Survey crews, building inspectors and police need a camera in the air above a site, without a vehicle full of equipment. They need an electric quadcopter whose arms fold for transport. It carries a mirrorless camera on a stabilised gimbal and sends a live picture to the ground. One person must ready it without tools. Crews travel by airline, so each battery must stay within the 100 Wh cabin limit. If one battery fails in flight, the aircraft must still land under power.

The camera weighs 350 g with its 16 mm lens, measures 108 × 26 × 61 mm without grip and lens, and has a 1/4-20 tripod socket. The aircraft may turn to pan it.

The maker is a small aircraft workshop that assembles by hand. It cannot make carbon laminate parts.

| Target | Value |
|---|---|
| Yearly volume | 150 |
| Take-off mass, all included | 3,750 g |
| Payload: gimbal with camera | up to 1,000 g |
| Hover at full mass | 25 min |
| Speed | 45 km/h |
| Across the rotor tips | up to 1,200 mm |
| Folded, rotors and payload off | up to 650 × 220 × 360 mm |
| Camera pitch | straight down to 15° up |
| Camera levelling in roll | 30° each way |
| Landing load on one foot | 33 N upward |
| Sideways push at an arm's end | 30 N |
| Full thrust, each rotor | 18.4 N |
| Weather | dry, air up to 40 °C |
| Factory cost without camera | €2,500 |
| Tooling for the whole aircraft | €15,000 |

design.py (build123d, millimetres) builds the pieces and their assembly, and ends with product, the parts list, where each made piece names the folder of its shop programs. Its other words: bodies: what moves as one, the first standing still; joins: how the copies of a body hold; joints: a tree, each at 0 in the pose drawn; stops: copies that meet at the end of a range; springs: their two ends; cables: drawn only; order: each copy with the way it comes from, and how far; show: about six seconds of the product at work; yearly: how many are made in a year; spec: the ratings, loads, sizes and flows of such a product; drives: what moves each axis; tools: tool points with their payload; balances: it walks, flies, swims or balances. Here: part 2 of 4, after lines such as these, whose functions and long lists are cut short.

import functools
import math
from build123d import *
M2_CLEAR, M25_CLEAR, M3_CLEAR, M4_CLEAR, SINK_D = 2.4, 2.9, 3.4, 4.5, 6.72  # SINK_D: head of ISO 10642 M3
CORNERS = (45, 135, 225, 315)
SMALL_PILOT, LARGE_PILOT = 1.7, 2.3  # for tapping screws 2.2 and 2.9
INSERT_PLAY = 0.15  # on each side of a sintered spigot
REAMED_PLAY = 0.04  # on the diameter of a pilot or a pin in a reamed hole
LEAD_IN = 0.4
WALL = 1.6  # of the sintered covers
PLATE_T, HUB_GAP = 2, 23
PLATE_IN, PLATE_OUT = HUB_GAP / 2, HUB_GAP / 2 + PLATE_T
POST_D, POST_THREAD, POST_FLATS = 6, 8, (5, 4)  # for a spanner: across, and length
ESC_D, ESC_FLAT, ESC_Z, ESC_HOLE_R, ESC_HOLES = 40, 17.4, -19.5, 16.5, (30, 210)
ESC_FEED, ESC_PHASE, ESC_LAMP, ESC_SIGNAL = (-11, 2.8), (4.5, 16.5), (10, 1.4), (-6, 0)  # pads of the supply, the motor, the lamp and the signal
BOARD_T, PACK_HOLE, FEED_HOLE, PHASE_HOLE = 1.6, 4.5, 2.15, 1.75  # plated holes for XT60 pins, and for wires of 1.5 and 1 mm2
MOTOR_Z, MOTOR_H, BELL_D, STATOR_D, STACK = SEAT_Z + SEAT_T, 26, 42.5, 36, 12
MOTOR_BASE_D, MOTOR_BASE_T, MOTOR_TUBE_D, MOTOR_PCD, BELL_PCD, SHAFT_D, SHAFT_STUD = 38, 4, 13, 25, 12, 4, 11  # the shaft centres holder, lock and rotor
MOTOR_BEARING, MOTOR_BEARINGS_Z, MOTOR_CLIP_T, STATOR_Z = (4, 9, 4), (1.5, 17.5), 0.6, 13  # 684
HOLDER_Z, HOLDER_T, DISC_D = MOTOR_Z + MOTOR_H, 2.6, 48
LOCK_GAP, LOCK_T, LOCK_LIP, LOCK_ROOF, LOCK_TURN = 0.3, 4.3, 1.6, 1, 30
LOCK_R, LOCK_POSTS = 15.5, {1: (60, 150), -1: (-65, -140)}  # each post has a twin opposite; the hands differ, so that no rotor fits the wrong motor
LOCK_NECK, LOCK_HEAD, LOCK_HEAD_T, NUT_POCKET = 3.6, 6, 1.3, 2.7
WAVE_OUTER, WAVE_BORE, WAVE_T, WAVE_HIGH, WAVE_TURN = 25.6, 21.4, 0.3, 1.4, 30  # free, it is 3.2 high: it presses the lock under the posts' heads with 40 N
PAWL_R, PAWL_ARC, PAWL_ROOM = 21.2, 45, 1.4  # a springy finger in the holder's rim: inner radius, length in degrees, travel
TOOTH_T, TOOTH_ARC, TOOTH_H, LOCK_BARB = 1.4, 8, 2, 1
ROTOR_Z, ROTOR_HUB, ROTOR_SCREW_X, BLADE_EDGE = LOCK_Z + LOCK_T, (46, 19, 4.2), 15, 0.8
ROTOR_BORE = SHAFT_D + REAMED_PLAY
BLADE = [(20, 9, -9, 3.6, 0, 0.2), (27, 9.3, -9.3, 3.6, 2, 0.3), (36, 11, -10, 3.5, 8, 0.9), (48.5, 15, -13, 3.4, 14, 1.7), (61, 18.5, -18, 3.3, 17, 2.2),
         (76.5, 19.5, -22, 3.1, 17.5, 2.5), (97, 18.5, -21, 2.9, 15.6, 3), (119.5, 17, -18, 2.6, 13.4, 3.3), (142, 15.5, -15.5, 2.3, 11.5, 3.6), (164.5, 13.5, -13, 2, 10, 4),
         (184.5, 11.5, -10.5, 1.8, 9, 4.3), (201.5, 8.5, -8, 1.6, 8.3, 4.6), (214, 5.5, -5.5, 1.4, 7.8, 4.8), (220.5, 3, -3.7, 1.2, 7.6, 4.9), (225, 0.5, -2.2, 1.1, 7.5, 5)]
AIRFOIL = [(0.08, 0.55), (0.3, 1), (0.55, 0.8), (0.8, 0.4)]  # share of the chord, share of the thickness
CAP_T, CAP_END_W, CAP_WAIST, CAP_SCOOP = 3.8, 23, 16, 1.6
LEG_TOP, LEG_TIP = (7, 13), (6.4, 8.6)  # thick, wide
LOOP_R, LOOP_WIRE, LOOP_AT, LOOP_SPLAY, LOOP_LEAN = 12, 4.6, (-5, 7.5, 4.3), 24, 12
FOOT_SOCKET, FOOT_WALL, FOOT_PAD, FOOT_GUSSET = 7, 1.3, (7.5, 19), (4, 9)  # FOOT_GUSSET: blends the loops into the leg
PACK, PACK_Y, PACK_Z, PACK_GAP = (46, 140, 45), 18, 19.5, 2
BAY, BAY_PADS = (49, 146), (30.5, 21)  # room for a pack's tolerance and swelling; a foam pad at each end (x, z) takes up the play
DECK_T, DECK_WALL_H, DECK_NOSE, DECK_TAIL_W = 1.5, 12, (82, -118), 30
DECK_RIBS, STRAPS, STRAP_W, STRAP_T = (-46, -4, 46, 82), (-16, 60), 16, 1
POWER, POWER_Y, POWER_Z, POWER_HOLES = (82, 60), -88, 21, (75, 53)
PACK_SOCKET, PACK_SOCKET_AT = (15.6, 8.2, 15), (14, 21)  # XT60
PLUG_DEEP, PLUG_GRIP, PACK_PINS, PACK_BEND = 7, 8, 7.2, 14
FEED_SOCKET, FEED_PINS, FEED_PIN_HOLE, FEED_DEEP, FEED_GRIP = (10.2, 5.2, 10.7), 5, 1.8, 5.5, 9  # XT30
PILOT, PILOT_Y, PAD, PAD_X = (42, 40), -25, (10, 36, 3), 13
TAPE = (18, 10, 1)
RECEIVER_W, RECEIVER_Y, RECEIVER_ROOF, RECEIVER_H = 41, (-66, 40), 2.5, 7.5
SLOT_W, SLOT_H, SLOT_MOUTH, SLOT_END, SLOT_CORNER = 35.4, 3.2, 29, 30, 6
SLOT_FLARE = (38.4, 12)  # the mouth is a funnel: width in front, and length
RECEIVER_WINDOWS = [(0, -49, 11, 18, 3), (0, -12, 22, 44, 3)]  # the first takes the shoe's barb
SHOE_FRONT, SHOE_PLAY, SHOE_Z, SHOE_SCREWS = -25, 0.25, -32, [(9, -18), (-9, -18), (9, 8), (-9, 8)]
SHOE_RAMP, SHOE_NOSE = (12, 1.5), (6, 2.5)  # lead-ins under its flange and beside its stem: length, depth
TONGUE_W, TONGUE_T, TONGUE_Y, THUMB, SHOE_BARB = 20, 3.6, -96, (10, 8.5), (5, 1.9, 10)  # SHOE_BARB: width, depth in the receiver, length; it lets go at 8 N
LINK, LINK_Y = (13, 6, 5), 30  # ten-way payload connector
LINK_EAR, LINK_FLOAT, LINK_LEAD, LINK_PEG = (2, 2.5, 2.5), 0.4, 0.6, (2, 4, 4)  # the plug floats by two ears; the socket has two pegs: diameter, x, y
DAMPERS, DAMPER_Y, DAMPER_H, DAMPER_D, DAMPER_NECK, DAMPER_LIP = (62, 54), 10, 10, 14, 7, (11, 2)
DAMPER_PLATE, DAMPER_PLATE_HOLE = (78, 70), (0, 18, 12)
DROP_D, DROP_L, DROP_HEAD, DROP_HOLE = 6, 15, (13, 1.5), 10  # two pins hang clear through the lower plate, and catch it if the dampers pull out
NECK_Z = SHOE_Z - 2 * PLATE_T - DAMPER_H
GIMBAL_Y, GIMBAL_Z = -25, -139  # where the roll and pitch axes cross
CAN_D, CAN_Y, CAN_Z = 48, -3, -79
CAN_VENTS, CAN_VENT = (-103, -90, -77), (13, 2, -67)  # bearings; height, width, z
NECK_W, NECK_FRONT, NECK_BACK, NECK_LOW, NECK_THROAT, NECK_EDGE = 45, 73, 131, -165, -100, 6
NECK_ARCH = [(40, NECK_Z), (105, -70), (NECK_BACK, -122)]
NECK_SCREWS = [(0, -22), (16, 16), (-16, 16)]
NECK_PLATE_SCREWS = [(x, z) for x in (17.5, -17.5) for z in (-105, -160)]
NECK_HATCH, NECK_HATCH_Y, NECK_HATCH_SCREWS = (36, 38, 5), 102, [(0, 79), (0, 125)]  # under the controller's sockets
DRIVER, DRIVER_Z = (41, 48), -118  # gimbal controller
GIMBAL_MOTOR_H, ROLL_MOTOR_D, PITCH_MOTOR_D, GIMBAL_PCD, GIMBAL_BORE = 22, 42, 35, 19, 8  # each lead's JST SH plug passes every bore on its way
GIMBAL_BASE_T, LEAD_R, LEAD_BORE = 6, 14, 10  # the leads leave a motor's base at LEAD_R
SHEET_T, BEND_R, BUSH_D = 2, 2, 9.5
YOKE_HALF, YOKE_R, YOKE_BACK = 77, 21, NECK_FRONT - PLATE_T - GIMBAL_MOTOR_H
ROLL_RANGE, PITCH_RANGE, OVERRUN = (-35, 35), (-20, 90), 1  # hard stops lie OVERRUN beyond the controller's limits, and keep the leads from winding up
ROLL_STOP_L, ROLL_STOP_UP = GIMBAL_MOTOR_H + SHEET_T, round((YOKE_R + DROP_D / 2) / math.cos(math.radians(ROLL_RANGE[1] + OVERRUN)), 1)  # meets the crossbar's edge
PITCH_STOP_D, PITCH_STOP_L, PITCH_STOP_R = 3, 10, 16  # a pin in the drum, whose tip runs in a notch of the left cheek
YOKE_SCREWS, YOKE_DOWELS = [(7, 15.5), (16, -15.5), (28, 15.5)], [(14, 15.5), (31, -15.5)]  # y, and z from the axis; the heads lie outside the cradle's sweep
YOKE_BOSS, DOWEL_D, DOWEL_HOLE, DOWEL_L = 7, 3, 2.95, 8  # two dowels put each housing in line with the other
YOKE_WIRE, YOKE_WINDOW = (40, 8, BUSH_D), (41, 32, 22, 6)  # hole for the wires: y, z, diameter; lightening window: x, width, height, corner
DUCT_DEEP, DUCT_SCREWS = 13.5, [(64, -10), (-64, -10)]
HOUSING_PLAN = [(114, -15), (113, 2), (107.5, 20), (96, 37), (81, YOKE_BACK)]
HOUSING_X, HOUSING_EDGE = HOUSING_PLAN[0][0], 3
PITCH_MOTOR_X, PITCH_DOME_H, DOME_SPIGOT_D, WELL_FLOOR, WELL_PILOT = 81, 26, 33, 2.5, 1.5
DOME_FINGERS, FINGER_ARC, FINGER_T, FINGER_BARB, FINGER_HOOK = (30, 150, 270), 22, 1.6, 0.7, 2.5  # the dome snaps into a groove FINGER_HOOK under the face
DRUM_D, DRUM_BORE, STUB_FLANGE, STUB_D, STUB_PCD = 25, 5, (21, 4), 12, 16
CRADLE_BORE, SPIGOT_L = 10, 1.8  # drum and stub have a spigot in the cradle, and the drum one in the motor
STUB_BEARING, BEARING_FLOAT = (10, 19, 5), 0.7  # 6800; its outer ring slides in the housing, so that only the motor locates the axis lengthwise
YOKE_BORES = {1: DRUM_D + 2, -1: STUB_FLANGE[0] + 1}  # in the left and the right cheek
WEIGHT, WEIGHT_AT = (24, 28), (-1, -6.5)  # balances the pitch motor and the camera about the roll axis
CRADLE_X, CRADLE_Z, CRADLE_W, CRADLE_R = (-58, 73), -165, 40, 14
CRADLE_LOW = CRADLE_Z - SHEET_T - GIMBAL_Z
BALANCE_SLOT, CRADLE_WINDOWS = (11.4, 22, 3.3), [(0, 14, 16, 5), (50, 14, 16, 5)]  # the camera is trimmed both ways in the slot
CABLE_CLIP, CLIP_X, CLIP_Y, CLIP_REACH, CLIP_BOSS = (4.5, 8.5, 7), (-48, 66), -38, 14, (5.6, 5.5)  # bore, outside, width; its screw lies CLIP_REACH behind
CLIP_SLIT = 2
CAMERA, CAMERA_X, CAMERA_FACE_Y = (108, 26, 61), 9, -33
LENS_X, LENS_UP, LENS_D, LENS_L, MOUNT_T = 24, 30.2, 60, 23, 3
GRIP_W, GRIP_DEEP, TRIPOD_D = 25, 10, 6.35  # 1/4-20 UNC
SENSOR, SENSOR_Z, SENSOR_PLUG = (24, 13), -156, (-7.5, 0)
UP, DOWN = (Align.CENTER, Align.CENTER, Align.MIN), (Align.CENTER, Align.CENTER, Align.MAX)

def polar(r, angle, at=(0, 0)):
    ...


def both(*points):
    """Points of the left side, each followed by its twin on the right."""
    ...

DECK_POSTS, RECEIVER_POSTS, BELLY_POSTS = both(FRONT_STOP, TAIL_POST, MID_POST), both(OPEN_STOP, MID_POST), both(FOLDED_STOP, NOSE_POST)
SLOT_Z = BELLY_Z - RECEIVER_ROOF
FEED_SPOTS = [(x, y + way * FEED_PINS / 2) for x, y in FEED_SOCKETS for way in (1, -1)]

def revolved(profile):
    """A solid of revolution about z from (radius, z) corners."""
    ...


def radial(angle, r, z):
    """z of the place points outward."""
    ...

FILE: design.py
def make_foot():
    """z = 0 is the leg's tip."""
    strap, face = LOOP_AT[2] + LOOP_R + 4, -LEG_TIP[0] / 2 - 0.3
    with BuildPart() as loop:
        with Locations(Pos(*LOOP_AT) * Rot(0, 0, -LOOP_SPLAY) * Rot(90 + LOOP_LEAN, 0, 0)):
            Torus(LOOP_R, LOOP_WIRE / 2)
        with Locations((face, 0, 1)):
            Box(30, 40, 30, align=(Align.MIN, Align.CENTER, Align.MIN), mode=Mode.SUBTRACT)
        split(bisect_by=Plane.XZ.offset(-0.3), keep=Keep.BOTTOM)
    with BuildPart() as pad:
        with Locations(Location((2.2, 0, -1.5), (90, 0, 0))):
            Cylinder(FOOT_PAD[0] / 2, FOOT_PAD[1])
        fillet(pad.edges().filter_by(GeomType.CIRCLE), 3)
    with BuildPart() as foot:
        with BuildSketch(Plane.XY.offset(-2)):
            Ellipse(LEG_TIP[0] / 2 + FOOT_WALL, LEG_TIP[1] / 2 + FOOT_WALL)
        extrude(amount=FOOT_SOCKET + 2)
        with BuildSketch():  # strap up the inner face, to the tops of both loops
            with Locations((-LEG_TIP[0] / 2 - 0.5, 0)):
                RectangleRounded(3, 9, 1)
        extrude(amount=strap)
        with BuildSketch(Plane.XZ):
            Polygon((face, strap - 3), (face, strap + FOOT_GUSSET[1] - 2), (face - 1, strap + FOOT_GUSSET[1] - 2), (face - 2 - FOOT_GUSSET[0], strap - 3), align=None)
        extrude(amount=3, both=True)
        add(pad.part)
        add(loop.part)
        add(mirror(loop.part, Plane.XZ, mode=Mode.PRIVATE))
        with BuildSketch():
            Ellipse(LEG_TIP[0] / 2 + INSERT_PLAY, LEG_TIP[1] / 2 + INSERT_PLAY)
        extrude(amount=40, mode=Mode.SUBTRACT)
    return foot.part


# ================================================================ rotors; x runs along the blades; hand 1, the right hand, turns anticlockwise seen from above
def sector(inner, outer, start, end):
    """The face between two radii and two bearings."""
    arcs = [arc(inner, start, end), arc(outer, start, end)]
    face = Face(Wire(arcs + [Edge.make_line(arcs[0] @ t, arcs[1] @ t) for t in (0, 1)]))
    return face if face.normal_at().Z > 0 else -face


def lock_posts(hand):
    return [bearing + side for bearing in LOCK_POSTS[hand] for side in (0, 180)]


def rotor_holder(hand):
    """Four posts drive and hold the rotor. Two pawls keep it from turning back until they are pinched; braking pushes them toward their roots, which bends them further into their catch."""
    neck, tip, floor, wall = HOLDER_T + LOCK_GAP + LOCK_LIP, TOOTH_ARC / 2, HOLDER_T + LOCK_GAP - WAVE_HIGH, WAVE_OUTER / 2 + 0.2
    slits = [sector(PAWL_R - PAWL_ROOM, outer, side - hand * (tip + start), side + hand * end) for side in (0, 180) for outer, start, end in ((PAWL_R, 3, PAWL_ARC), (DISC_D, 4, -tip - 1))]
    teeth = [sector(PAWL_R, PAWL_R + TOOTH_T, side - tip, side + tip) for side in (0, 180)]
    with BuildPart() as holder:
        Cylinder(DISC_D / 2, HOLDER_T, align=UP)
        chamfer(holder.edges().filter_by(GeomType.CIRCLE), 0.6)
        with BuildSketch(Plane.XY.offset(floor)):  # groove of the wave washer
            Circle(wall)
            Circle(WAVE_BORE / 2 - 0.3, mode=Mode.SUBTRACT)
        extrude(amount=HOLDER_T, mode=Mode.SUBTRACT)
        with Locations((0, 0, HOLDER_T)):  # three lugs over its troughs keep it there
            with PolarLocations(wall, 3, WAVE_TURN + 60):
                Box(1.2, 3, HOLDER_T - floor - WAVE_T - 0.1, align=DOWN)
        with Locations(*[polar(LOCK_R, bearing) for bearing in lock_posts(hand)]):
            Cylinder(LOCK_NECK / 2, neck, align=UP)
            with Locations((0, 0, neck)):
                Cylinder(LOCK_HEAD / 2, LOCK_HEAD_T, align=UP)
        chamfer(holder.edges().group_by(Axis.Z)[-1], LEAD_IN)
        with BuildSketch(Plane.XY.offset(HOLDER_T)):
            add(teeth)
        extrude(amount=TOOTH_H)
        with BuildSketch():
            add(slits)
        extrude(amount=HOLDER_T + TOOTH_H, mode=Mode.SUBTRACT)
        with Locations((0, 0, HOLDER_T)):
            Hole((SHAFT_D + REAMED_PLAY) / 2)
            with PolarLocations(BELL_PCD / 2, 2):
                CounterSinkHole(M3_CLEAR / 2, SINK_D / 2, counter_sink_angle=90)
    return holder.part


def make_left_hand_holder():
    return rotor_holder(-1)


def make_right_hand_holder():
    return rotor_holder(1)


def lock_disc(hand):
    """Four keyholes under a roof; drive torque holds each post at its slot's end, where each pawl's tooth has dropped behind a barb."""
    r, slot, room, wall, tip = LOCK_R, LOCK_NECK + 0.4, LOCK_HEAD + 0.5, PAWL_R + TOOTH_T + 0.2, TOOTH_ARC / 2
    grooves = [sector(PAWL_R - PAWL_ROOM, wall, side - hand * (LOCK_TURN + tip + 2), side + hand * (tip + 2)) for side in (0, 180)]
    crest = PAWL_R + TOOTH_T - LOCK_BARB
    barb = [(wall + 0.3, tip + 1.2), (crest, tip + 1.2), (crest, tip + 4), (wall + 0.3, tip + 22)]  # radius, degrees behind the tooth
    with BuildPart() as disc:
        Cylinder(DISC_D / 2, LOCK_T, align=UP)
        chamfer(disc.edges().filter_by(GeomType.CIRCLE), 0.6)
        for post in lock_posts(hand):
            start = post - hand * LOCK_TURN
            with BuildSketch():
                SlotArc(arc(r, start, post), slot)
                with Locations(polar(r, start)):
                    Circle(room / 2)
            extrude(amount=LOCK_LIP, mode=Mode.SUBTRACT)
            with BuildSketch(Plane.XY.offset(LOCK_LIP)):
                SlotArc(arc(r, start, post), room + 0.1)
            extrude(amount=LOCK_T - LOCK_LIP - LOCK_ROOF, mode=Mode.SUBTRACT)
        with BuildSketch():
            add(grooves)
            for side in (0, 180):
                Polygon(*[polar(radius, side - hand * behind) for radius, behind in barb][::-hand], align=None, mode=Mode.SUBTRACT)
        extrude(amount=TOOTH_H + 0.1, mode=Mode.SUBTRACT)
        with BuildSketch():  # pockets for the nuts
            with PolarLocations(ROTOR_SCREW_X, 2):
                RegularPolygon(5.5 / 2 + INSERT_PLAY, 6, major_radius=False, rotation=30)
        extrude(amount=NUT_POCKET, mode=Mode.SUBTRACT)
        with Locations(Rot(180, 0, 0)):
            CounterSinkHole((SHAFT_D + REAMED_PLAY) / 2, SHAFT_D / 2 + 0.5, counter_sink_angle=90)
        with PolarLocations(ROTOR_SCREW_X, 2):
            Cylinder(3.2 / 2, LOCK_T, align=UP, mode=Mode.SUBTRACT)
    return disc.part


def arc(r, start, end):
    return Edge.make_three_point_arc(*[Vector(*polar(r, a)) for a in (start, (start + end) / 2, end)])


def make_left_hand_lock():
    return lock_disc(-1)


def make_right_hand_lock():
    return lock_disc(1)


def blade_section(hand, r, lead, trail, thick, pitch, rise):
    """A flat-bottomed airfoil with a narrow land at both edges, where the mould parts."""
    slope = math.tan(math.radians(pitch))
    spot = lambda y, up: Vector(r, hand * y, rise + slope * y + up)
    back = [spot(lead + (trail - lead) * share, BLADE_EDGE + (thick - BLADE_EDGE) * full) for share, full in AIRFOIL]
    corners = [spot(trail, BLADE_EDGE), spot(trail, 0), spot(lead, 0), spot(lead, BLADE_EDGE)]
    upper = Edge.make_spline([corners[3], *back, corners[0]], parameters=[0, 0.14, 0.35, 0.58, 0.81, 1])
    return Face(Wire([upper, *[Edge.make_line(a, b) for a, b in zip(corners, corners[1:])]]))


def rotor(hand, bore=ROTOR_BORE):
    sections = [blade_section(hand, *row) for row in BLADE]
    with BuildPart() as blade:
        loft(sections)
    with BuildPart() as part:
        with BuildSketch():
            RectangleRounded(*ROTOR_HUB[:2], 2)
        extrude(amount=ROTOR_HUB[2], taper=1)
        with PolarLocations(0, 2):
            add(blade.part)
        with Locations((-ROTOR_SCREW_X, 0), (ROTOR_SCREW_X, 0)):
            Cylinder(3.2 / 2, 20, mode=Mode.SUBTRACT)
        if bore:
            Cylinder(bore / 2, 20, mode=Mode.SUBTRACT)
    return part.part


def make_left_hand_rotor():
    return rotor(-1)


def make_right_hand_rotor():
    return rotor(1)


def make_rotor_cap():
    """A bow tie that clamps the rotor's hub, with four claws that straddle it."""
    end, claw = DISC_D / 2, ROTOR_HUB[1] / 2 + 0.2
    with BuildPart() as cap:
        with BuildSketch() as plan:
            Polygon((end, CAP_END_W / 2), (12, CAP_END_W / 2), (0, CAP_WAIST / 2), (-12, CAP_END_W / 2), (-end, CAP_END_W / 2),
                    (-end, -CAP_END_W / 2), (-12, -CAP_END_W / 2), (0, -CAP_WAIST / 2), (12, -CAP_END_W / 2), (end, -CAP_END_W / 2), align=None)
            Circle(end - 0.5, mode=Mode.INTERSECT)
        extrude(amount=CAP_T)
        chamfer(cap.edges().group_by(Axis.Z)[-1], 0.8)
        with GridLocations(2 * ROTOR_SCREW_X + 2, claw + CAP_END_W / 2, 2, 2):
            Box(7, CAP_END_W / 2 - claw, ROTOR_HUB[2] - 0.4, align=DOWN)
        with BuildSketch(Plane.XZ):
            Polygon((-10, CAP_T), (-3, CAP_T - CAP_SCOOP), (3, CAP_T - CAP_SCOOP), (10, CAP_T), align=None)
        extrude(amount=CAP_END_W, both=True, mode=Mode.SUBTRACT)
        with Locations((-ROTOR_SCREW_X, 0, CAP_T), (ROTOR_SCREW_X, 0, CAP_T)):
            CounterSinkHole(3.2 / 2, SINK_D / 2, counter_sink_angle=90)
    return cap.part


# ================================================================ payload mount
LINK_PEGS = both((LINK_PEG[1], LINK_Y + LINK_PEG[2]))


def make_payload_receiver():
    """z = 0 is its top."""
    front, back = RECEIVER_Y
    with BuildPart() as receiver:
        with BuildSketch():
            with Locations((0, (front + back) / 2)):
                Rectangle(RECEIVER_W, back - front)
            for x, y, *size in RECEIVER_WINDOWS:
                with Locations((x, y)):
                    RectangleRounded(*size, mode=Mode.SUBTRACT)
        extrude(amount=-RECEIVER_H)
        with Locations((0, 0, -RECEIVER_ROOF)):
            Box(SLOT_MOUTH, -4 * front, RECEIVER_H, align=DOWN, mode=Mode.SUBTRACT)
        with BuildSketch(Plane.XY.offset(-RECEIVER_ROOF)):  # the T-slot, open to the front
            with Locations((0, SLOT_END)):
                RectangleRounded(SLOT_W, -2 * front, SLOT_CORNER, align=(Align.CENTER, Align.MAX))
        extrude(amount=-SLOT_H, mode=Mode.SUBTRACT)
        with BuildSketch(Plane.XY.offset(-RECEIVER_ROOF)):
            Polygon((-SLOT_FLARE[0] / 2, front), (SLOT_FLARE[0] / 2, front), (SLOT_MOUTH / 2, front + SLOT_FLARE[1]), (-SLOT_MOUTH / 2, front + SLOT_FLARE[1]), align=None)
        extrude(amount=-RECEIVER_H, mode=Mode.SUBTRACT)
        with Locations(*LINK_PEGS):
            Cylinder(LINK_PEG[0] / 2 + 0.05, RECEIVER_H, align=DOWN, mode=Mode.SUBTRACT)
        with Locations(*[Location((x, y, -RECEIVER_ROOF), (180, 0, 0)) for x, y in RECEIVER_POSTS]):
            CounterSinkHole(M3_CLEAR / 2, SINK_D / 2, counter_sink_angle=90)
    return receiver.part


def make_payload_shoe():
    top, end, flange, stem = SLOT_Z - SHOE_PLAY, SLOT_END - SHOE_PLAY, SLOT_H - 2 * SHOE_PLAY, SLOT_MOUTH / 2 - 0.3
    barb = RECEIVER_WINDOWS[0][1] - RECEIVER_WINDOWS[0][3] / 2 + 0.2
    with BuildPart() as shoe:
        with BuildSketch(Plane.XY.offset(top)):
            with Locations((0, end)):
                RectangleRounded(SLOT_W - 2 * SHOE_PLAY, end - SHOE_FRONT, SLOT_CORNER, align=(Align.CENTER, Align.MAX))
        extrude(amount=-flange)
        with BuildSketch(Plane.YZ):  # it enters with its rear end, which is a wedge
            Polygon((end - SHOE_RAMP[0], top - flange), (end, top - flange), (end, top - flange + SHOE_RAMP[1]), align=None)
        extrude(amount=SLOT_W, both=True, mode=Mode.SUBTRACT)
        with BuildSketch(Plane.XY.offset(top)):
            half = [(stem, SHOE_FRONT + 2), (stem, end - SHOE_NOSE[0]), (stem - SHOE_NOSE[1], end)]
            Polygon(*half, *[(-x, y) for x, y in half[::-1]], align=None)
        extrude(amount=SHOE_Z - top)
        with Locations((0, (TONGUE_Y + SHOE_FRONT + 2) / 2, top)):  # the tongue is pulled down to let go
            Box(TONGUE_W, SHOE_FRONT + 2 - TONGUE_Y, TONGUE_T, align=DOWN)
        with BuildSketch(Plane.XY.offset(top)):
            with Locations((0, TONGUE_Y + THUMB[0] / 2)):
                RectangleRounded(TONGUE_W + 1, THUMB[0], 1.5)
        extrude(amount=-THUMB[1])
        with BuildSketch(Plane.YZ):
            Polygon((barb, top - 1), (barb + SHOE_BARB[2], top - 1), (barb + SHOE_BARB[2], top), (barb + 1.5, SLOT_Z + SHOE_BARB[1]), (barb, SLOT_Z + SHOE_BARB[1]), align=None)
        extrude(amount=SHOE_BARB[0] / 2, both=True)
        with Locations((0, LINK_Y - LINK[1], SLOT_Z)):  # seat of the plug, and the way of its lead
            Box(LINK[0] + 2 * LINK_FLOAT, 2 * LINK[1], LINK[2] + 1, align=(Align.CENTER, Align.MIN, Align.MAX), mode=Mode.SUBTRACT)
            Box(7, 18, 10, align=(Align.CENTER, Align.MAX, Align.MAX), mode=Mode.SUBTRACT)
        with Locations((0, LINK_Y - LINK[1], SHOE_Z)):  # pockets for its ears, which the damper plate closes
            Box(LINK[0] + 2 * (LINK_EAR[0] + LINK_FLOAT), LINK_EAR[1] + 0.2, LINK_EAR[2] + 2 * LINK_FLOAT, align=(Align.CENTER, Align.MIN, Align.MIN), mode=Mode.SUBTRACT)
        with Locations(*[(x, y, SHOE_Z) for x, y in SHOE_SCREWS]):
            Cylinder(SMALL_PILOT / 2, 10, align=UP, mode=Mode.SUBTRACT)
    return shoe.part


def damper_plate(holes):
    """holes: {diameter: places}"""
    with BuildPart() as plate:
        with BuildSketch():
            with Locations((0, DAMPER_Y)):
                RectangleRounded(*DAMPER_PLATE, 8)
            with Locations(DAMPER_PLATE_HOLE[:2]):
                Circle(DAMPER_PLATE_HOLE[2] / 2, mode=Mode.SUBTRACT)
            for d, places in holes.items():
                with Locations(*places):
                    Circle(d / 2, mode=Mode.SUBTRACT)
        extrude(amount=PLATE_T)
    return plate.part


DAMPER_SPOTS = both(*[(DAMPERS[0] / 2, DAMPER_Y + way * DAMPERS[1] / 2) for way in (-1, 1)])
DROP_SPOTS = both((DAMPERS[0] / 2, DAMPER_Y))


def make_upper_damper_plate():
    return damper_plate({DAMPER_NECK: DAMPER_SPOTS, M2_CLEAR: SHOE_SCREWS, 3.2: DROP_SPOTS})


def make_lower_damper_plate():
    return damper_plate({DAMPER_NECK: DAMPER_SPOTS, 3.2: NECK_SCREWS, DROP_HOLE: DROP_SPOTS})


def tapped_pin(length, head=None):
    """Along z from its end with the M3 thread; head: diameter and thickness."""
    drilled = POST_THREAD + 1.5
    far = [(DROP_D / 2, length), (head[0] / 2, length), (head[0] / 2, length + head[1]), (0, length + head[1])] if head else [(DROP_D / 2, length), (0, length)]
    return revolved([(0, drilled + 0.45), (1.25, drilled), (1.25, POST_THREAD), (1.5, POST_THREAD), (1.5, 0), (DROP_D / 2 - 0.3, 0), (DROP_D / 2, 0.3), *far])


def make_drop_pin():
    return tapped_pin(DROP_L, DROP_HEAD)


def make_roll_stop():
    return tapped_pin(ROLL_STOP_L)


# ================================================================ gimbal
def neck_body(wall):
    """A can under the hub, and an arch that bends back and down from it; with wall, the room inside."""
    top, (start, crown, back) = NECK_Z + wall, NECK_ARCH
    with BuildPart() as body:
        with BuildSketch(Plane.YZ):
            with BuildLine():
                Polyline((back[0] - wall, back[1]), (back[0] - wall, NECK_LOW + wall), (NECK_FRONT + wall, NECK_LOW + wall), (NECK_FRONT + wall, NECK_THROAT + wall),
                         (CAN_Y + 12, CAN_Z + 8 + wall), (CAN_Y, CAN_Z + 8 + wall), (CAN_Y, NECK_Z - wall), (start[0], NECK_Z - wall))
                Spline((start[0], NECK_Z - wall), (crown[0] - 0.7 * wall, crown[1] - 0.7 * wall), (back[0] - wall, back[1]), tangents=((1, 0), (0, -1)))
            make_face()
        extrude(amount=NECK_W / 2 - wall, both=True)
        fillet([e for e in body.edges() if abs(e.center().X) > 1 and (e.center().Y > crown[0] - 15 and e.center().Z > NECK_LOW + 5 or e.center().Z > NECK_Z - 2 and e.center().Y > CAN_Y + 1)], NECK_EDGE - wall)
    with BuildPart() as can:
        with Locations((0, CAN_Y, CAN_Z + wall)):
            Cylinder(CAN_D / 2 - wall, top - CAN_Z - wall, rotation=(0, 0, 90), align=UP)
        fillet(can.edges().group_by(Axis.Z)[0], 4 - wall)
    return body.part + can.part


def make_gimbal_neck():
    outside, inside, inner = neck_body(0), neck_body(WALL), NECK_W - 2 * WALL
    with BuildPart() as neck:
        add(outside)
        add(inside, mode=Mode.SUBTRACT)
        with Locations((0, NECK_FRONT, (NECK_THROAT + NECK_LOW) / 2 - 1)):  # the front is open, behind the neck plate
            Box(inner - 0.2, 2 * WALL + 1, NECK_THROAT - NECK_LOW - 2 * WALL - 3, mode=Mode.SUBTRACT)
        with Locations(*[Location((x, NECK_FRONT, z), (-90, 0, 0)) for x, z in NECK_PLATE_SCREWS]):
            Box(7.6, 7.6, 7, align=UP)
            Cylinder(SMALL_PILOT / 2, 7, align=UP, mode=Mode.SUBTRACT)
        with Locations(*[(x, NECK_FRONT, DRIVER_Z + BOARD_T / 2) for x in (inner / 2 - 0.4, 0.4 - inner / 2)]):  # rails for the controller
            Box(2.4, DRIVER[1] + 2, BOARD_T + 3, align=(Align.CENTER, Align.MIN, Align.CENTER))
        with Locations((0, NECK_FRONT, DRIVER_Z + BOARD_T / 2)):
            Box(DRIVER[0] + 0.2, DRIVER[1] + 0.1, BOARD_T + 0.2, align=(Align.CENTER, Align.MIN, Align.CENTER), mode=Mode.SUBTRACT)
        with Locations(*[(x, y, NECK_Z) for x, y in NECK_SCREWS]):
            Cylinder(3.8, 9.5, align=DOWN)
            Cylinder(LARGE_PILOT / 2, 9.5, align=DOWN, mode=Mode.SUBTRACT)
        with Locations((*DAMPER_PLATE_HOLE[:2], NECK_Z)):
            Cylinder(DAMPER_PLATE_HOLE[2] / 2 + 1, 2 * WALL, align=DOWN, mode=Mode.SUBTRACT)
        with BuildSketch(*[Plane(Pos(0, CAN_Y, 0) * radial(bearing, CAN_D / 2 + 1, CAN_VENT[2])) for bearing in CAN_VENTS]):  # they cool the transmitter
            SlotOverall(*CAN_VENT[:2])
        extrude(amount=-WALL - 2, mode=Mode.SUBTRACT)
        with Locations(*[(x, y, NECK_LOW) for x, y in NECK_HATCH_SCREWS]):
            Cylinder(2.8, 6, align=UP)
            Cylinder(SMALL_PILOT / 2, 6, align=UP, mode=Mode.SUBTRACT)
        with BuildSketch(Plane.XY.offset(NECK_LOW)):
            with Locations((0, NECK_HATCH_Y)):
                RectangleRounded(*NECK_HATCH)
        extrude(amount=WALL, mode=Mode.SUBTRACT)
    return neck.part


def make_neck_hatch():
    """A cover with a lip in the neck's floor; z = 0 is the floor's underside."""
    width, length, corner = NECK_HATCH
    with BuildPart() as hatch:
        with BuildSketch():
            with Locations((0, NECK_HATCH_Y)):
                RectangleRounded(width + 5, length + 16, corner + 2)
            with Locations(*NECK_HATCH_SCREWS):
                Circle(M2_CLEAR / 2, mode=Mode.SUBTRACT)
        extrude(amount=-WALL)
        with BuildSketch():
            with Locations((0, NECK_HATCH_Y)):
                for inset, mode in ((2 * INSERT_PLAY, Mode.ADD), (WALL, Mode.SUBTRACT)):
                    RectangleRounded(width - 2 * inset, length - 2 * inset, corner - inset, mode=mode)
        extrude(amount=WALL)
        chamfer(hatch.faces().sort_by(Axis.Z)[-1].outer_wire().edges(), LEAD_IN)
    return hatch.part


def motor_holes():
    return [polar(GIMBAL_PCD / 2, a) for a in CORNERS]


def make_neck_plate():
    """Drawn flat; its y is the height above the roll axis."""
    with BuildPart() as plate:
        with BuildSketch():
            with Locations((0, (NECK_THROAT + NECK_LOW) / 2 - GIMBAL_Z)):
                RectangleRounded(NECK_W, NECK_THROAT - NECK_LOW, 2)
            with Locations(*[(x, z - GIMBAL_Z) for x, z in NECK_PLATE_SCREWS]):
                Circle(M2_CLEAR / 2, mode=Mode.SUBTRACT)
            with Locations(*motor_holes()):
                Circle(M25_CLEAR / 2, mode=Mode.SUBTRACT)
            with Locations((0, ROLL_STOP_UP)):
                Circle(M3_CLEAR / 2, mode=Mode.SUBTRACT)
            with Locations((0, 0), (0, -LEAD_R)):
                Circle(BUSH_D / 2, mode=Mode.SUBTRACT)
        extrude(amount=PLATE_T)
    return plate.part


def yoke_side(inset=0.0, back=YOKE_BACK):
    """The side view of the yoke: round about the pitch axis, square behind. z = 0 is the axis."""
    with BuildSketch() as side:
        with Locations((GIMBAL_Y, 0)):
            Circle(YOKE_R - inset)
            Rectangle(back - inset - GIMBAL_Y, 2 * (YOKE_R - inset), align=(Align.MIN, Align.CENTER))
    return side.sketch


def pitch_notch():
    """About the pitch axis, in y and z."""
    beside = OVERRUN + math.degrees(math.asin(PITCH_STOP_D / YOKE_BORES[1]))
    return sector(DRUM_D / 2, PITCH_STOP_R + 0.8, PITCH_RANGE[0] - beside, PITCH_RANGE[1] + beside)


def make_gimbal_yoke():
    """A channel bent from one blank. z = 0 is the roll axis."""
    side, notch = yoke_side(back=YOKE_BACK + 1), pitch_notch()
    with BuildPart() as yoke:
        with BuildSketch(Plane.XY.offset(-YOKE_R)):
            for grow, mode in ((0, Mode.ADD), (-SHEET_T, Mode.SUBTRACT)):
                with Locations((0, YOKE_BACK + grow)):
                    RectangleRounded(2 * (YOKE_HALF + grow), 200, BEND_R + SHEET_T + grow, align=(Align.CENTER, Align.MAX), mode=mode)
        extrude(amount=2 * YOKE_R)
        extrude(Plane.YZ * side, amount=YOKE_HALF + 1, both=True, mode=Mode.INTERSECT)
        for way, bore in YOKE_BORES.items():
            with BuildSketch(Plane.YZ.offset(way * (YOKE_HALF - SHEET_T / 2))):
                with Locations((GIMBAL_Y, 0)):
                    Circle(bore / 2)
                    if way > 0:
                        add(notch)
                with Locations(*YOKE_SCREWS):
                    Circle(M2_CLEAR / 2)
                with Locations(*YOKE_DOWELS):
                    Circle((DOWEL_D + REAMED_PLAY) / 2)
                with Locations(YOKE_WIRE[:2]):
                    Circle(YOKE_WIRE[2] / 2)
            extrude(amount=SHEET_T, both=True, mode=Mode.SUBTRACT)
        with BuildSketch(Plane.XZ.offset(-YOKE_BACK)):
            Circle(BUSH_D / 2)
            with Locations(*motor_holes()):
                Circle(M25_CLEAR / 2)
            with Locations(*DUCT_SCREWS):
                Circle(M2_CLEAR / 2)
            with Locations(*both((YOKE_WINDOW[0], 0))):
                RectangleRounded(*YOKE_WINDOW[1:])
        extrude(amount=SHEET_T, mode=Mode.SUBTRACT)
    return yoke.part


def make_yoke_duct():
    """Covers the roll motor's screws and the wires on the front of the crossbar."""
    half, back = YOKE_HALF - SHEET_T - 0.2, YOKE_BACK - SHEET_T
    with BuildPart() as duct:
        with Locations((0, back, 0)):
            Box(2 * half, DUCT_DEEP, 2 * YOKE_R, align=(Align.CENTER, Align.MAX, Align.CENTER))
        chamfer(duct.edges().filter_by(Axis.Z).group_by(Axis.Y)[-1], BEND_R)
        fillet(duct.edges().filter_by(Axis.X).group_by(Axis.Y)[0], 1.5)
        with Locations((0, back, 0)):
            Box(2 * half, DUCT_DEEP - 1.2, 2 * (YOKE_R - 1.2), align=(Align.CENTER, Align.MAX, Align.CENTER), mode=Mode.SUBTRACT)
        with Locations(*[Location((x, back, z), (90, 0, 0)) for x, z in DUCT_SCREWS]):
            Cylinder(2.8, DUCT_DEEP - 1, align=UP)
            Cylinder(SMALL_PILOT / 2, 6.5, align=UP, mode=Mode.SUBTRACT)
    return duct.part


def housing_body(side, wall):
    """A side housing of the yoke, on side +1 or -1; with wall, the room inside, which is open toward the cheek."""
    plan = [(side * (x - wall), y - wall * k / 4) for k, (x, y) in enumerate(HOUSING_PLAN)]
    inner, front, profile = side * (YOKE_HALF - wall), GIMBAL_Y - YOKE_R - 2, yoke_side(wall, YOKE_BACK + 3)
    with BuildPart() as body:
        with BuildSketch(Plane.XY.offset(-YOKE_R - 1)):
            with BuildLine():
                Polyline(plan[-1], (inner, plan[-1][1]), (inner, front), (plan[0][0], front), plan[0])
                Spline(*plan, tangents=((0, 1), (-side, 0.8)))
            make_face()
        extrude(amount=2 * YOKE_R + 2)
        extrude(Plane.YZ * profile, amount=HOUSING_X + 1, both=True, mode=Mode.INTERSECT)
        fillet([e for e in body.edges() if side * e.center().X > HOUSING_PLAN[-1][0] + 3 and e.bounding_box().size.Y > 1 and side * e.bounding_box().center().X > YOKE_HALF + 10], HOUSING_EDGE - wall)
    return body.part


def housing(side):
    outside, inside = housing_body(side, 0), housing_body(side, WALL)
    with BuildPart() as shell:
        add(outside)
        add(inside, mode=Mode.SUBTRACT)
        for y, z in YOKE_SCREWS + YOKE_DOWELS:  # bosses, each tied to the nearer wall
            with BuildSketch(Plane.YZ.offset(side * YOKE_HALF)):
                with Locations((y, z)):
                    Circle(2.8)
                with Locations((y, (z + math.copysign(YOKE_R - 0.5, z)) / 2)):
                    Rectangle(3, YOKE_R - 0.5 - abs(z))
            extrude(amount=side * YOKE_BOSS)
        for places, d in ((YOKE_SCREWS, SMALL_PILOT), (YOKE_DOWELS, DOWEL_HOLE)):
            with BuildSketch(Plane.YZ.offset(side * YOKE_HALF)):
                with Locations(*places):
                    Circle(d / 2)
            extrude(amount=side * YOKE_BOSS, mode=Mode.SUBTRACT)
    return shell.part


def on_axis(x, side=1):
    """On the pitch axis at x, with z pointing to that side and x pointing down."""
    return Pos(x, GIMBAL_Y, 0) * Rot(0, 90, 0) * Rot(90 - 90 * side, 0, 0)


WEIGHT_PLACE = on_axis(-YOKE_HALF - 3, -1) * Pos(-WEIGHT_AT[1], GIMBAL_Y - WEIGHT_AT[0], 0)

def make_motor_housing():
    shell, seat = housing(1), PITCH_MOTOR_X + GIMBAL_MOTOR_H
    with BuildPart() as part:
        add(shell)
        with Locations(on_axis(seat)):  # a well in the outer wall carries the pitch motor
            with Locations((0, 0, -WELL_PILOT)):  # and a bored rim centres it
                Cylinder(YOKE_R - WALL + 0.2, HOUSING_X - seat - 1 + WELL_PILOT, align=UP)
                Cylinder((PITCH_MOTOR_D + REAMED_PLAY) / 2, WELL_PILOT, align=UP, mode=Mode.SUBTRACT)
                Cone(PITCH_MOTOR_D / 2 + LEAD_IN, PITCH_MOTOR_D / 2, LEAD_IN, align=UP, mode=Mode.SUBTRACT)
            with Locations((0, 0, HOUSING_X - seat - FINGER_HOOK)):
                Cylinder(DOME_SPIGOT_D / 2 + INSERT_PLAY + FINGER_BARB + 0.3, 2.8, align=DOWN, mode=Mode.SUBTRACT)
            with Locations((0, 0, WELL_FLOOR)):
                Cylinder(DOME_SPIGOT_D / 2 + INSERT_PLAY, 10, align=UP, mode=Mode.SUBTRACT)
            Cylinder(LEAD_BORE / 2, 3, align=UP, mode=Mode.SUBTRACT)
            with Locations(*motor_holes()):
                Cylinder(M25_CLEAR / 2, 3, align=UP, mode=Mode.SUBTRACT)
            with Locations((0, LEAD_R, 0)):  # the motor's lead turns to the rear here
                Box(5, 14, HOUSING_X - seat - 3, align=UP, mode=Mode.SUBTRACT)
                Box(5, 14, WELL_PILOT, align=DOWN, mode=Mode.SUBTRACT)
    return part.part


def make_bearing_housing():
    shell, (_, outer, width) = housing(-1), STUB_BEARING
    deep = HOUSING_X - YOKE_HALF - 1
    with BuildPart() as part:
        add(shell)
        with Locations(WEIGHT_PLACE):
            Cylinder(WEIGHT[0] / 2 + 1.3, WEIGHT[1] + 2, align=UP)
        with Locations(on_axis(-YOKE_HALF, -1)):
            Cylinder(outer / 2 + 2.5, width + 3, align=UP)
            Cylinder(outer / 2, deep, align=UP)
            Cylinder(outer / 2 - 1.4, deep - 0.6, align=UP, mode=Mode.SUBTRACT)
            Cylinder((outer + REAMED_PLAY) / 2, width + BEARING_FLOAT, align=UP, mode=Mode.SUBTRACT)  # bored after sintering, with the dowels' holes
            Cone(outer / 2 + LEAD_IN, outer / 2, LEAD_IN, align=UP, mode=Mode.SUBTRACT)
        with Locations((-YOKE_HALF - 19, GIMBAL_Y + 6, 8.5)):  # the wires and their plugs leave over the weight
            Box(20, 12, 12, mode=Mode.SUBTRACT)
        with Locations(WEIGHT_PLACE):
            Cylinder(WEIGHT[0] / 2 + INSERT_PLAY, WEIGHT[1], align=UP, mode=Mode.SUBTRACT)
    return part.part


def make_motor_dome():
    outer, spigot = YOKE_R, DOME_SPIGOT_D / 2
    barb, back, hook = spigot + INSERT_PLAY + FINGER_BARB, spigot - FINGER_T, -FINGER_HOOK
    window = [(back - 1, -3), (barb + 0.3, -3), (barb + 0.3, 1.5), (back - 1, 1.5)]
    finger = [(back, hook - 2.3), (spigot - 0.3, hook - 2.3), (barb, hook - 0.9), (barb, hook - 0.5), (spigot, hook + 0.05), (spigot, 14), (back, 16.5)]
    with BuildPart() as dome:
        with BuildSketch(Plane.XZ):
            Ellipse(outer, PITCH_DOME_H)
            Ellipse(outer - WALL, PITCH_DOME_H - WALL, mode=Mode.SUBTRACT)
            Rectangle(outer + 1, PITCH_DOME_H + 1, align=Align.MIN, mode=Mode.INTERSECT)
            Polygon((spigot - 1.3, -2.8), (spigot - 0.4, -2.8), (spigot, -2.4), (spigot, 0), (outer - 1, 0), (outer - 1, 1.4), (spigot - 1.3, 1.4), align=None)
        revolve(axis=Axis.Z)
        for bearing in DOME_FINGERS:
            for profile, turn, mode in ((window, FINGER_ARC + 7, Mode.SUBTRACT), (finger, FINGER_ARC, Mode.ADD)):
                with BuildSketch(Plane.XZ.rotated((0, 0, bearing - turn / 2))):
                    Polygon(*profile, align=None)
                revolve(axis=Axis.Z, revolution_arc=turn, mode=mode)
    return dome.part


def make_trim_weight():
    with BuildPart() as weight:
        Cylinder(WEIGHT[0] / 2, WEIGHT[1], align=UP)
        chamfer(weight.edges().filter_by(GeomType.CIRCLE), 0.5)
    return weight.part


DRUM_L = PITCH_MOTOR_X - CRADLE_X[1]
PITCH_STOP = radial(-90, PITCH_STOP_R, PITCH_MOTOR_X - YOKE_HALF + SHEET_T / 2)  # the pin's tip, on the drum
STUB_SHOULDER = YOKE_HALF + CRADLE_X[0]


def spigot(d, face, way):
    """The corners of a spigot that stands on a face at z, from its end to its root."""
    r, end = (d - REAMED_PLAY) / 2, face + way * SPIGOT_L
    return [(r - LEAD_IN, end), (r, end - way * LEAD_IN), (r, face)]


def make_pitch_drum():
    blank = revolved([(DRUM_BORE / 2, -SPIGOT_L), *spigot(GIMBAL_BORE, 0, -1), (DRUM_D / 2 - 0.3, 0), (DRUM_D / 2, 0.3), (DRUM_D / 2, DRUM_L - 0.3), (DRUM_D / 2 - 0.3, DRUM_L),
                      *spigot(CRADLE_BORE, DRUM_L, 1)[::-1], (DRUM_BORE / 2, DRUM_L + SPIGOT_L)])
    with BuildPart() as drum:
        add(blank)
        with Locations(*motor_holes()):
            Cylinder(M25_CLEAR / 2, DRUM_L, align=UP, mode=Mode.SUBTRACT)
        with Locations(PITCH_STOP):
            Cylinder(PITCH_STOP_D / 2, PITCH_STOP_R, align=DOWN, mode=Mode.SUBTRACT)
    return drum.part


STUB_JOURNAL, STUB_END = STUB_BEARING[0] + 0.005, STUB_SHOULDER + STUB_BEARING[2] + 0.5


def stub_profile():
    (flange, flange_t), journal, bore = STUB_FLANGE, STUB_JOURNAL / 2, GIMBAL_BORE / 2
    return [(bore, 0.3 - SPIGOT_L), (bore + 0.3, -SPIGOT_L), *spigot(CRADLE_BORE, 0, -1), (flange / 2, 0), (flange / 2, flange_t), (STUB_D / 2, flange_t), (STUB_D / 2, STUB_SHOULDER), (journal, STUB_SHOULDER),
            (journal, STUB_END - LEAD_IN), (journal - LEAD_IN, STUB_END), (bore + 0.3, STUB_END), (bore, STUB_END - 0.3)]


def stub_holes():
    return [polar(STUB_PCD / 2, a) for a in (60, 180, 300)]


def make_stub_shaft():
    blank = revolved(stub_profile())
    with BuildPart() as stub:
        add(blank)
        with Locations(*stub_holes()):
            Cylinder(2.5 / 2, STUB_FLANGE[1], align=UP, mode=Mode.SUBTRACT)  # M2.5
    return stub.part


def cradle_side():
    """An upright of the cradle seen from the side, about the pitch axis."""
    low = CRADLE_LOW
    with BuildSketch() as side:
        Circle(CRADLE_R)
        Polygon((-CRADLE_W / 2, low - 1), (CRADLE_W / 2, low - 1), (CRADLE_W / 2, low + 8), (CRADLE_R, 0), (-CRADLE_R, 0), (-CRADLE_W / 2, low + 8), align=None)
    return side.sketch


def cradle_holes():
    """Screw holes (y, z) of the upright at the stub shaft, and of that at the motor."""
    return [(y, -x) for x, y in stub_holes()], motor_holes()


CLIP_SCREWS = [(x, CLIP_Y + CLIP_REACH - GIMBAL_Y) for x in CLIP_X]


def make_camera_cradle():
    """A channel bent from one blank. y = z = 0 is the pitch axis."""
    (left, right), low, side = CRADLE_X, CRADLE_LOW, cradle_side()
    with BuildPart() as cradle:
        with BuildSketch(Plane.XZ):
            for grow, mode in ((0, Mode.ADD), (-SHEET_T, Mode.SUBTRACT)):
                with Locations(((left + right) / 2, low - grow)):
                    RectangleRounded(right - left + 2 * grow, 100, BEND_R + SHEET_T + grow, align=(Align.CENTER, Align.MIN), mode=mode)
        extrude(amount=CRADLE_W / 2, both=True)
        extrude(Plane.YZ * side, amount=right + 1, both=True, mode=Mode.INTERSECT)
        for x, way, holes in zip(CRADLE_X, (-1, 1), cradle_holes()):
            with Locations(Location((x, 0, 0), (0, 90 * way, 0))):  # reamed in line after bending
                CounterSinkHole(CRADLE_BORE / 2, CRADLE_BORE / 2 + LEAD_IN, SHEET_T, 90)
            with BuildSketch(Plane.YZ.offset(x)):
                with Locations(*holes):
                    Circle(M25_CLEAR / 2)
            extrude(amount=SHEET_T, both=True, mode=Mode.SUBTRACT)
        with BuildSketch(Plane.XY.offset(low)):
            with Locations((LENS_X, 0)):
                RectangleRounded(*BALANCE_SLOT)  # for the 1/4-20 UNC camera screw
            with Locations(*CLIP_SCREWS):
                Circle(M2_CLEAR / 2)
            for x, *size in CRADLE_WINDOWS:
                with Locations((x, 0)):
                    RectangleRounded(*size)
        extrude(amount=SHEET_T, mode=Mode.SUBTRACT)
    return cradle.part


def make_cable_clip():
    """An open hook for a video lead under the cradle; its screw is the origin, and the hook lies toward -y."""
    bore, outer, width = CABLE_CLIP
    with BuildPart() as clip:
        with BuildSketch(Plane.XZ.offset(CLIP_REACH)):
            with Locations((0, -outer / 2)):
                Circle(outer / 2)
                Rectangle(outer, outer / 2, align=(Align.CENTER, Align.MIN))
                Circle(bore / 2, mode=Mode.SUBTRACT)
                Rectangle(outer, CLIP_SLIT, align=(Align.MIN, Align.CENTER), mode=Mode.SUBTRACT)
        extrude(amount=width / 2, both=True)
        Box(CLIP_BOSS[0] - 1, CLIP_REACH, WALL, align=(Align.CENTER, Align.MAX, Align.MAX))
        Cylinder(CLIP_BOSS[0] / 2, CLIP_BOSS[1], align=DOWN)
        Cylinder(SMALL_PILOT / 2, CLIP_BOSS[1], align=DOWN, mode=Mode.SUBTRACT)
    return clip.part


# ================================================================ bare boards and their pads
def board(width, length, corner, holes=()):
    """Round if it has no length; holes: [(diameter, places)]"""
    with BuildPart() as part:
        with BuildSketch():
            if length:
                RectangleRounded(width, length, corner)
            else:
                Circle(width / 2)
            for d, places in holes:
                with Locations(*places):
                    Circle(d / 2, mode=Mode.SUBTRACT)
        extrude(amount=BOARD_T)
    return part.part


POWER_SCREWS = both((POWER_HOLES[0] / 2, POWER_HOLES[1] / 2), (POWER_HOLES[0] / 2, -POWER_HOLES[1] / 2))
ESC_SCREWS = [polar(ESC_HOLE_R, a) for a in ESC_HOLES]


def make_power_board():
    pack_pins = both(*[(PACK_SOCKET_AT[0] + way * PACK_PINS / 2, PACK_SOCKET_AT[1]) for way in (1, -1)])
    return board(*POWER, 2, [(M2_CLEAR, POWER_SCREWS), (PACK_HOLE, pack_pins), (FEED_PIN_HOLE, FEED_SPOTS)])


def make_autopilot_board():
    return board(*PILOT, 2)


def make_gimbal_board():
    return board(*DRIVER, 1)


def make_sensor_board():
    return board(*SENSOR, 1)


def make_speed_controller():
    feeds, phases = [(ESC_FEED[0], way * ESC_FEED[1]) for way in (1, -1)], [(n * ESC_PHASE[0], ESC_PHASE[1]) for n in (-1, 0, 1)]
    disc = board(ESC_D, None, None, [(M2_CLEAR, ESC_SCREWS), (FEED_HOLE, feeds), (PHASE_HOLE, phases)])
    with BuildPart() as controller:
        add(disc)
        split(bisect_by=Plane.YZ.offset(-ESC_FLAT), keep=Keep.TOP)  # passes the dome's boss one way round only
    return controller.part


def block(width, length, height, corner=1):
    with BuildPart() as part:
        with BuildSketch():
            RectangleRounded(width, length, corner)
        extrude(amount=height)
    return part.part


def make_foam_pad():
    return block(*PAD)


def make_tape_pad():
    return block(*TAPE)


# ================================================================ bought units
def make_motor_base():
    bore, outer, width = MOTOR_BEARING
    tube = MOTOR_BEARINGS_Z[1] + width
    with BuildPart() as base:
        with BuildSketch():
            Circle(MOTOR_BASE_D / 2)
            with PolarLocations(MOTOR_BASE_D / 2 - 1, 4):
                Circle(6, mode=Mode.SUBTRACT)  # open between the four arms
            with PolarLocations(MOTOR_PCD / 2, 4, 45):
                Circle(3 / 2, mode=Mode.SUBTRACT)
        extrude(amount=MOTOR_BASE_T)
        Cylinder(MOTOR_TUBE_D / 2, tube, align=UP)
        Cylinder(outer / 2 - 0.8, tube, align=UP, mode=Mode.SUBTRACT)
        with Locations((0, 0, MOTOR_BEARINGS_Z[0] + width), (0, 0, tube + width)):
            Cylinder(outer / 2, 2 * width, align=DOWN, mode=Mode.SUBTRACT)
    return base.part


def stator(diameter, stack, bore, coil):
    """Twelve wound teeth, about the middle of the stack."""
    with BuildPart() as part:
        with BuildSketch():
            Circle(diameter / 2)
            Circle(diameter / 2 - 1.2, mode=Mode.SUBTRACT)
            with PolarLocations(diameter / 2, 12, 15):
                Rectangle(4, 1.6, mode=Mode.SUBTRACT)
            Circle(bore / 2 + 3)
            with PolarLocations((diameter + bore) / 4, 12):
                Rectangle((diameter - bore) / 2 - 1, 2)
            Circle(bore / 2, mode=Mode.SUBTRACT)
        extrude(amount=stack / 2, both=True)
        with PolarLocations((diameter + bore) / 4 + 1, 12):
            Box((diameter - bore) / 2 - 5.4, 4.6, stack + 2 * coil)
    return part.part


def make_motor_stator():
    return stator(STATOR_D, STACK, MOTOR_TUBE_D, 2)


def make_motor_bell():
    ring, low = BELL_D / 2 - 1.2, MOTOR_BASE_T + 0.5
    with BuildPart() as bell:
        with BuildSketch(Plane.XZ):  # steel ring, top and shaft with the groove of its clip
            Polygon((0, 0.2), (SHAFT_D / 2, 0.2), (SHAFT_D / 2, 0.85), (1.6, 0.85), (1.6, MOTOR_BEARINGS_Z[0]), (SHAFT_D / 2, MOTOR_BEARINGS_Z[0]), (SHAFT_D / 2, MOTOR_H - 4.4),
                    (2.8, MOTOR_H - 4.4), (2.8, MOTOR_H - 4), (9, MOTOR_H - 4), (10, MOTOR_H - 2.5), (ring, MOTOR_H - 2.5), (ring, low), (BELL_D / 2, low),
                    (BELL_D / 2, MOTOR_H - 1.4), (BELL_D / 2 - 0.8, MOTOR_H - 0.6), (10, MOTOR_H - 0.6), (9.4, MOTOR_H), (SHAFT_D / 2, MOTOR_H),
                    (SHAFT_D / 2, MOTOR_H + SHAFT_STUD - 0.4), (SHAFT_D / 2 - 0.4, MOTOR_H + SHAFT_STUD), (0, MOTOR_H + SHAFT_STUD), align=None)
        revolve(axis=Axis.Z)
        with Locations((0, 0, STATOR_Z)):
            with PolarLocations((STATOR_D / 2 + 0.25 + ring + 0.2) / 2, 14):
                Box(ring + 0.2 - STATOR_D / 2 - 0.25, 6, STACK)  # magnets
        with Locations((0, 0, MOTOR_H)):
            with PolarLocations(14.5, 6, 30):
                Cylinder(3.6, 3, align=DOWN, mode=Mode.SUBTRACT)
            with PolarLocations(BELL_PCD / 2, 2):
                Cylinder(3 / 2, 4, align=DOWN, mode=Mode.SUBTRACT)
    return bell.part


def ring(bore, outer, width):
    with BuildPart() as part:
        Cylinder(outer / 2, width, align=UP)
        Cylinder(bore / 2, width, align=UP, mode=Mode.SUBTRACT)
    return part.part


def make_motor_bearing():
    return ring(*MOTOR_BEARING)


def e_clip(groove, outer):
    with BuildPart() as clip:
        with BuildSketch():
            Circle(outer / 2)
            Circle(groove / 2, mode=Mode.SUBTRACT)
            Polygon((0, -0.42 * groove), (outer, -0.6 * groove), (outer, 0.6 * groove), (0, 0.42 * groove), align=None, mode=Mode.SUBTRACT)
        extrude(amount=MOTOR_CLIP_T)
    return clip.part


def make_motor_clip():
    return e_clip(3.2, 7)


def make_wave_washer():
    wave = (WAVE_HIGH - WAVE_T) / 2
    rims = [Edge.make_spline([(*polar(d / 2, a), wave + wave * math.cos(math.radians(3 * a))) for a in range(0, 360, 10)], periodic=True) for d in (WAVE_BORE, WAVE_OUTER)]
    with BuildPart() as washer:
        extrude(Face.make_surface_from_curves(*rims), amount=WAVE_T, dir=(0, 0, 1))
    return washer.part


def gimbal_motor_base(d):
    """Base with encoder, bearing tube and stator; z = 0 is its mounting face."""
    windings = stator(d - 6.5, 8, GIMBAL_BORE + 6, 1.5)
    with BuildPart() as base:
        Cylinder(d / 2, GIMBAL_BASE_T, align=UP)
        Cylinder(GIMBAL_BORE / 2 + 3.2, GIMBAL_MOTOR_H - 4.3, align=UP)
        with Locations((0, 0, 12)):
            add(windings)
        Cylinder(GIMBAL_BORE / 2 + 1.03, GIMBAL_MOTOR_H, align=UP, mode=Mode.SUBTRACT)
        with Locations(*motor_holes()):
            Cylinder(2.5 / 2, 4.5, align=UP, mode=Mode.SUBTRACT)
    return base.part


def gimbal_motor_bell(d):
    bore, top, low = GIMBAL_BORE / 2, GIMBAL_MOTOR_H, GIMBAL_BASE_T + 0.4
    with BuildPart() as bell:
        with BuildSketch(Plane.XZ):
            Polygon((bore, 0.5), (bore + 1, 0.5), (bore + 1, top - 4.2), (d / 2 - 3, top - 4.2), (d / 2 - 3, low), (d / 2, low), (d / 2, top - 0.8), (d / 2 - 0.8, top), (bore + 0.3, top), (bore, top - 0.3), align=None)
        revolve(axis=Axis.Z)
        with Locations(*[(x, y, top) for x, y in motor_holes()]):
            Cylinder(2.5 / 2, 4.2, align=DOWN, mode=Mode.SUBTRACT)
    return bell.part


def make_roll_stator():
    return gimbal_motor_base(ROLL_MOTOR_D)


def make_roll_bell():
    return gimbal_motor_bell(ROLL_MOTOR_D)


def make_pitch_stator():
    return gimbal_motor_base(PITCH_MOTOR_D)


def make_pitch_bell():
    return gimbal_motor_bell(PITCH_MOTOR_D)


def make_stub_bearing_outer():
    return ring(13, *STUB_BEARING[1:])


def make_stub_bearing_inner():
    return ring(STUB_BEARING[0], 12.9, STUB_BEARING[2])


def bayonet():
    """Half section of the lens's flange in the camera's throat, from the mount's face; its lugs are drawn as a ring"""
    return [(0, -4.5), (23, -4.5), (23, -3), (21.5, -3), (21.5, 0)]


def make_camera_body():
    """Its origin lies under the lens's axis, at the front edge of the base."""
    width, deep, high = CAMERA
    left, right, throat = CAMERA_X - width / 2 - LENS_X, CAMERA_X + width / 2 - LENS_X, revolved([*bayonet(), (0, 0)])
    with BuildPart() as body:
        with BuildSketch():
            with Locations(((left + right) / 2, deep / 2)):
                RectangleRounded(width, deep, 6)
        extrude(amount=high)
        fillet(body.edges().group_by(Axis.Z)[-1], 2.5)
        with BuildPart() as grip:
            with BuildSketch():
                with Locations((left + GRIP_W / 2 + 0.3, 2)):
                    RectangleRounded(GRIP_W, 2 * GRIP_DEEP + 4, 8)
            extrude(amount=high - 7)
            chamfer(grip.edges().group_by(Axis.Z)[-1], 3.5)
        with Locations(Location((0, 1, LENS_UP), (90, 0, 0))):
            Cylinder(LENS_D / 2 - 0.3, 1 + MOUNT_T, align=UP)
            with Locations((0, 0, 1 + MOUNT_T)):
                add(throat, mode=Mode.SUBTRACT)
        with Locations((left + 14, 7, high)):  # shutter button in its zoom ring
            Cylinder(6, 1.2, align=UP)
            Cylinder(3.8, 2.4, align=UP)
        with Locations((0, deep / 2, high)):  # pop-up flash
            Box(30, 15, 0.8, align=UP)
        with Locations((right - 43, deep, high / 2 - 1)):  # screen
            Box(76, 2.5, 48, align=(Align.CENTER, Align.MIN, Align.CENTER))
        with Locations(Location((-31, 0, 8), (90, 0, 0)), Location((-33, 0, high - 13), (90, 0, 0))):  # lens release and focus lamp
            Cylinder(2.6, 1.2, align=UP)
        with Locations((left, 10, high - 9), (right, 10, high - 9)):  # strap eyes
            Box(6, 3, 7)
            Box(6, 3, 3, mode=Mode.SUBTRACT)
        with Locations((0, GIMBAL_Y - CAMERA_FACE_Y, 0)):
            Cylinder(TRIPOD_D / 2, 6, align=UP, mode=Mode.SUBTRACT)
    return body.part


def make_camera_lens():
    r = LENS_D / 2
    return revolved([*bayonet(), (r, 0), (r, 8), (r - 0.6, 8.5), (r, 9), (r, LENS_L - 5), (r - 1.2, LENS_L), (r - 3, LENS_L), (r - 3, LENS_L - 5), (0, LENS_L - 5)])


def make_lens_bezel():
    r = LENS_D / 2 - 3
    return revolved([(0, 0), (r, 0), (r, 4.6), (r - 3.5, 4.6), (r - 3.5, 3.4), (r - 8, 3.4), (r - 8, 2.8), (10, 2), (9, 0.8), (0, 0.8)])


def make_lens_glass():
    with BuildPart() as glass:
        with BuildSketch(Plane.XZ):
            with BuildLine():
                Polyline((0, 2.2), (0, 0), (8, 0), (8, 0.6))
                TangentArc((0, 2.2), (8, 0.6), tangent=(1, 0))
            make_face()
        revolve(axis=Axis.Z)
    return glass.part


def make_battery_pack():
    with BuildPart() as pack:
        Box(*PACK, align=UP)
        fillet(pack.edges(), 3)
    return pack.part


def make_battery_strap():
    """Round both packs and the deck's fence, and through the slots at its foot."""
    fence, pack, low = BAY[0] + PACK_GAP / 2 + WALL, PACK[0] + PACK_GAP / 2, PLATE_OUT + DECK_T + STRAP_T + 1
    with BuildPart() as strap:
        with BuildSketch(Plane.XZ):
            for t, mode in ((STRAP_T, Mode.ADD), (0, Mode.SUBTRACT)):
                half = [(fence + t, low - t), (fence + t, low + DECK_WALL_H - 2), (pack + t, PACK_Z + PACK[2] - 1.5 + t / 2), (pack - 1.5 + t / 2, PACK_Z + PACK[2] + t)]
                Polygon(*half, *[(-x, z) for x, z in half[::-1]], align=None, mode=mode)
        extrude(amount=STRAP_W / 2, both=True)
    return strap.part


def amass(size, grow, height):
    """The shell of an XT60 or XT30; its bevelled end, toward +x, is minus."""
    with BuildSketch() as shape:
        Rectangle(size[0] + 2 * grow, size[1] + 2 * grow)
        chamfer(shape.vertices().group_by(Axis.X)[-1], 0.3 * size[1] + 0.6 * grow)
    return Solid.extrude(shape.sketch.face(), (0, 0, height))


def amass_socket(size, wall, deep, pins, pin_d):
    shroud, room = amass(size, 0, size[2]), amass(size, -wall, size[2])
    with BuildPart() as socket:
        add(shroud)
        with Locations((0, 0, size[2] - deep)):
            add(room, mode=Mode.SUBTRACT)
        with GridLocations(pins, 1, 2, 1):
            Cylinder(pin_d / 2, BOARD_T + 1.5, align=DOWN)
    return socket.part


def amass_plug(size, wall, deep, length):
    nose, grip = amass(size, 0.015 - wall, deep), amass(size, 0, length)
    with BuildPart() as plug:
        add(grip)
        with Locations((0, 0, -deep)):
            add(nose)
    return plug.part


def make_pack_socket():
    return amass_socket(PACK_SOCKET, 1, PLUG_DEEP, PACK_PINS, PACK_HOLE - 0.2)


def make_pack_plug():
    return amass_plug(PACK_SOCKET, 1, PLUG_DEEP, PLUG_GRIP)


def make_feed_socket():
    return amass_socket(FEED_SOCKET, 0.6, FEED_DEEP, FEED_PINS, FEED_PIN_HOLE - 0.2)


def make_feed_plug():
    return amass_plug(FEED_SOCKET, 0.6, FEED_DEEP, FEED_GRIP)
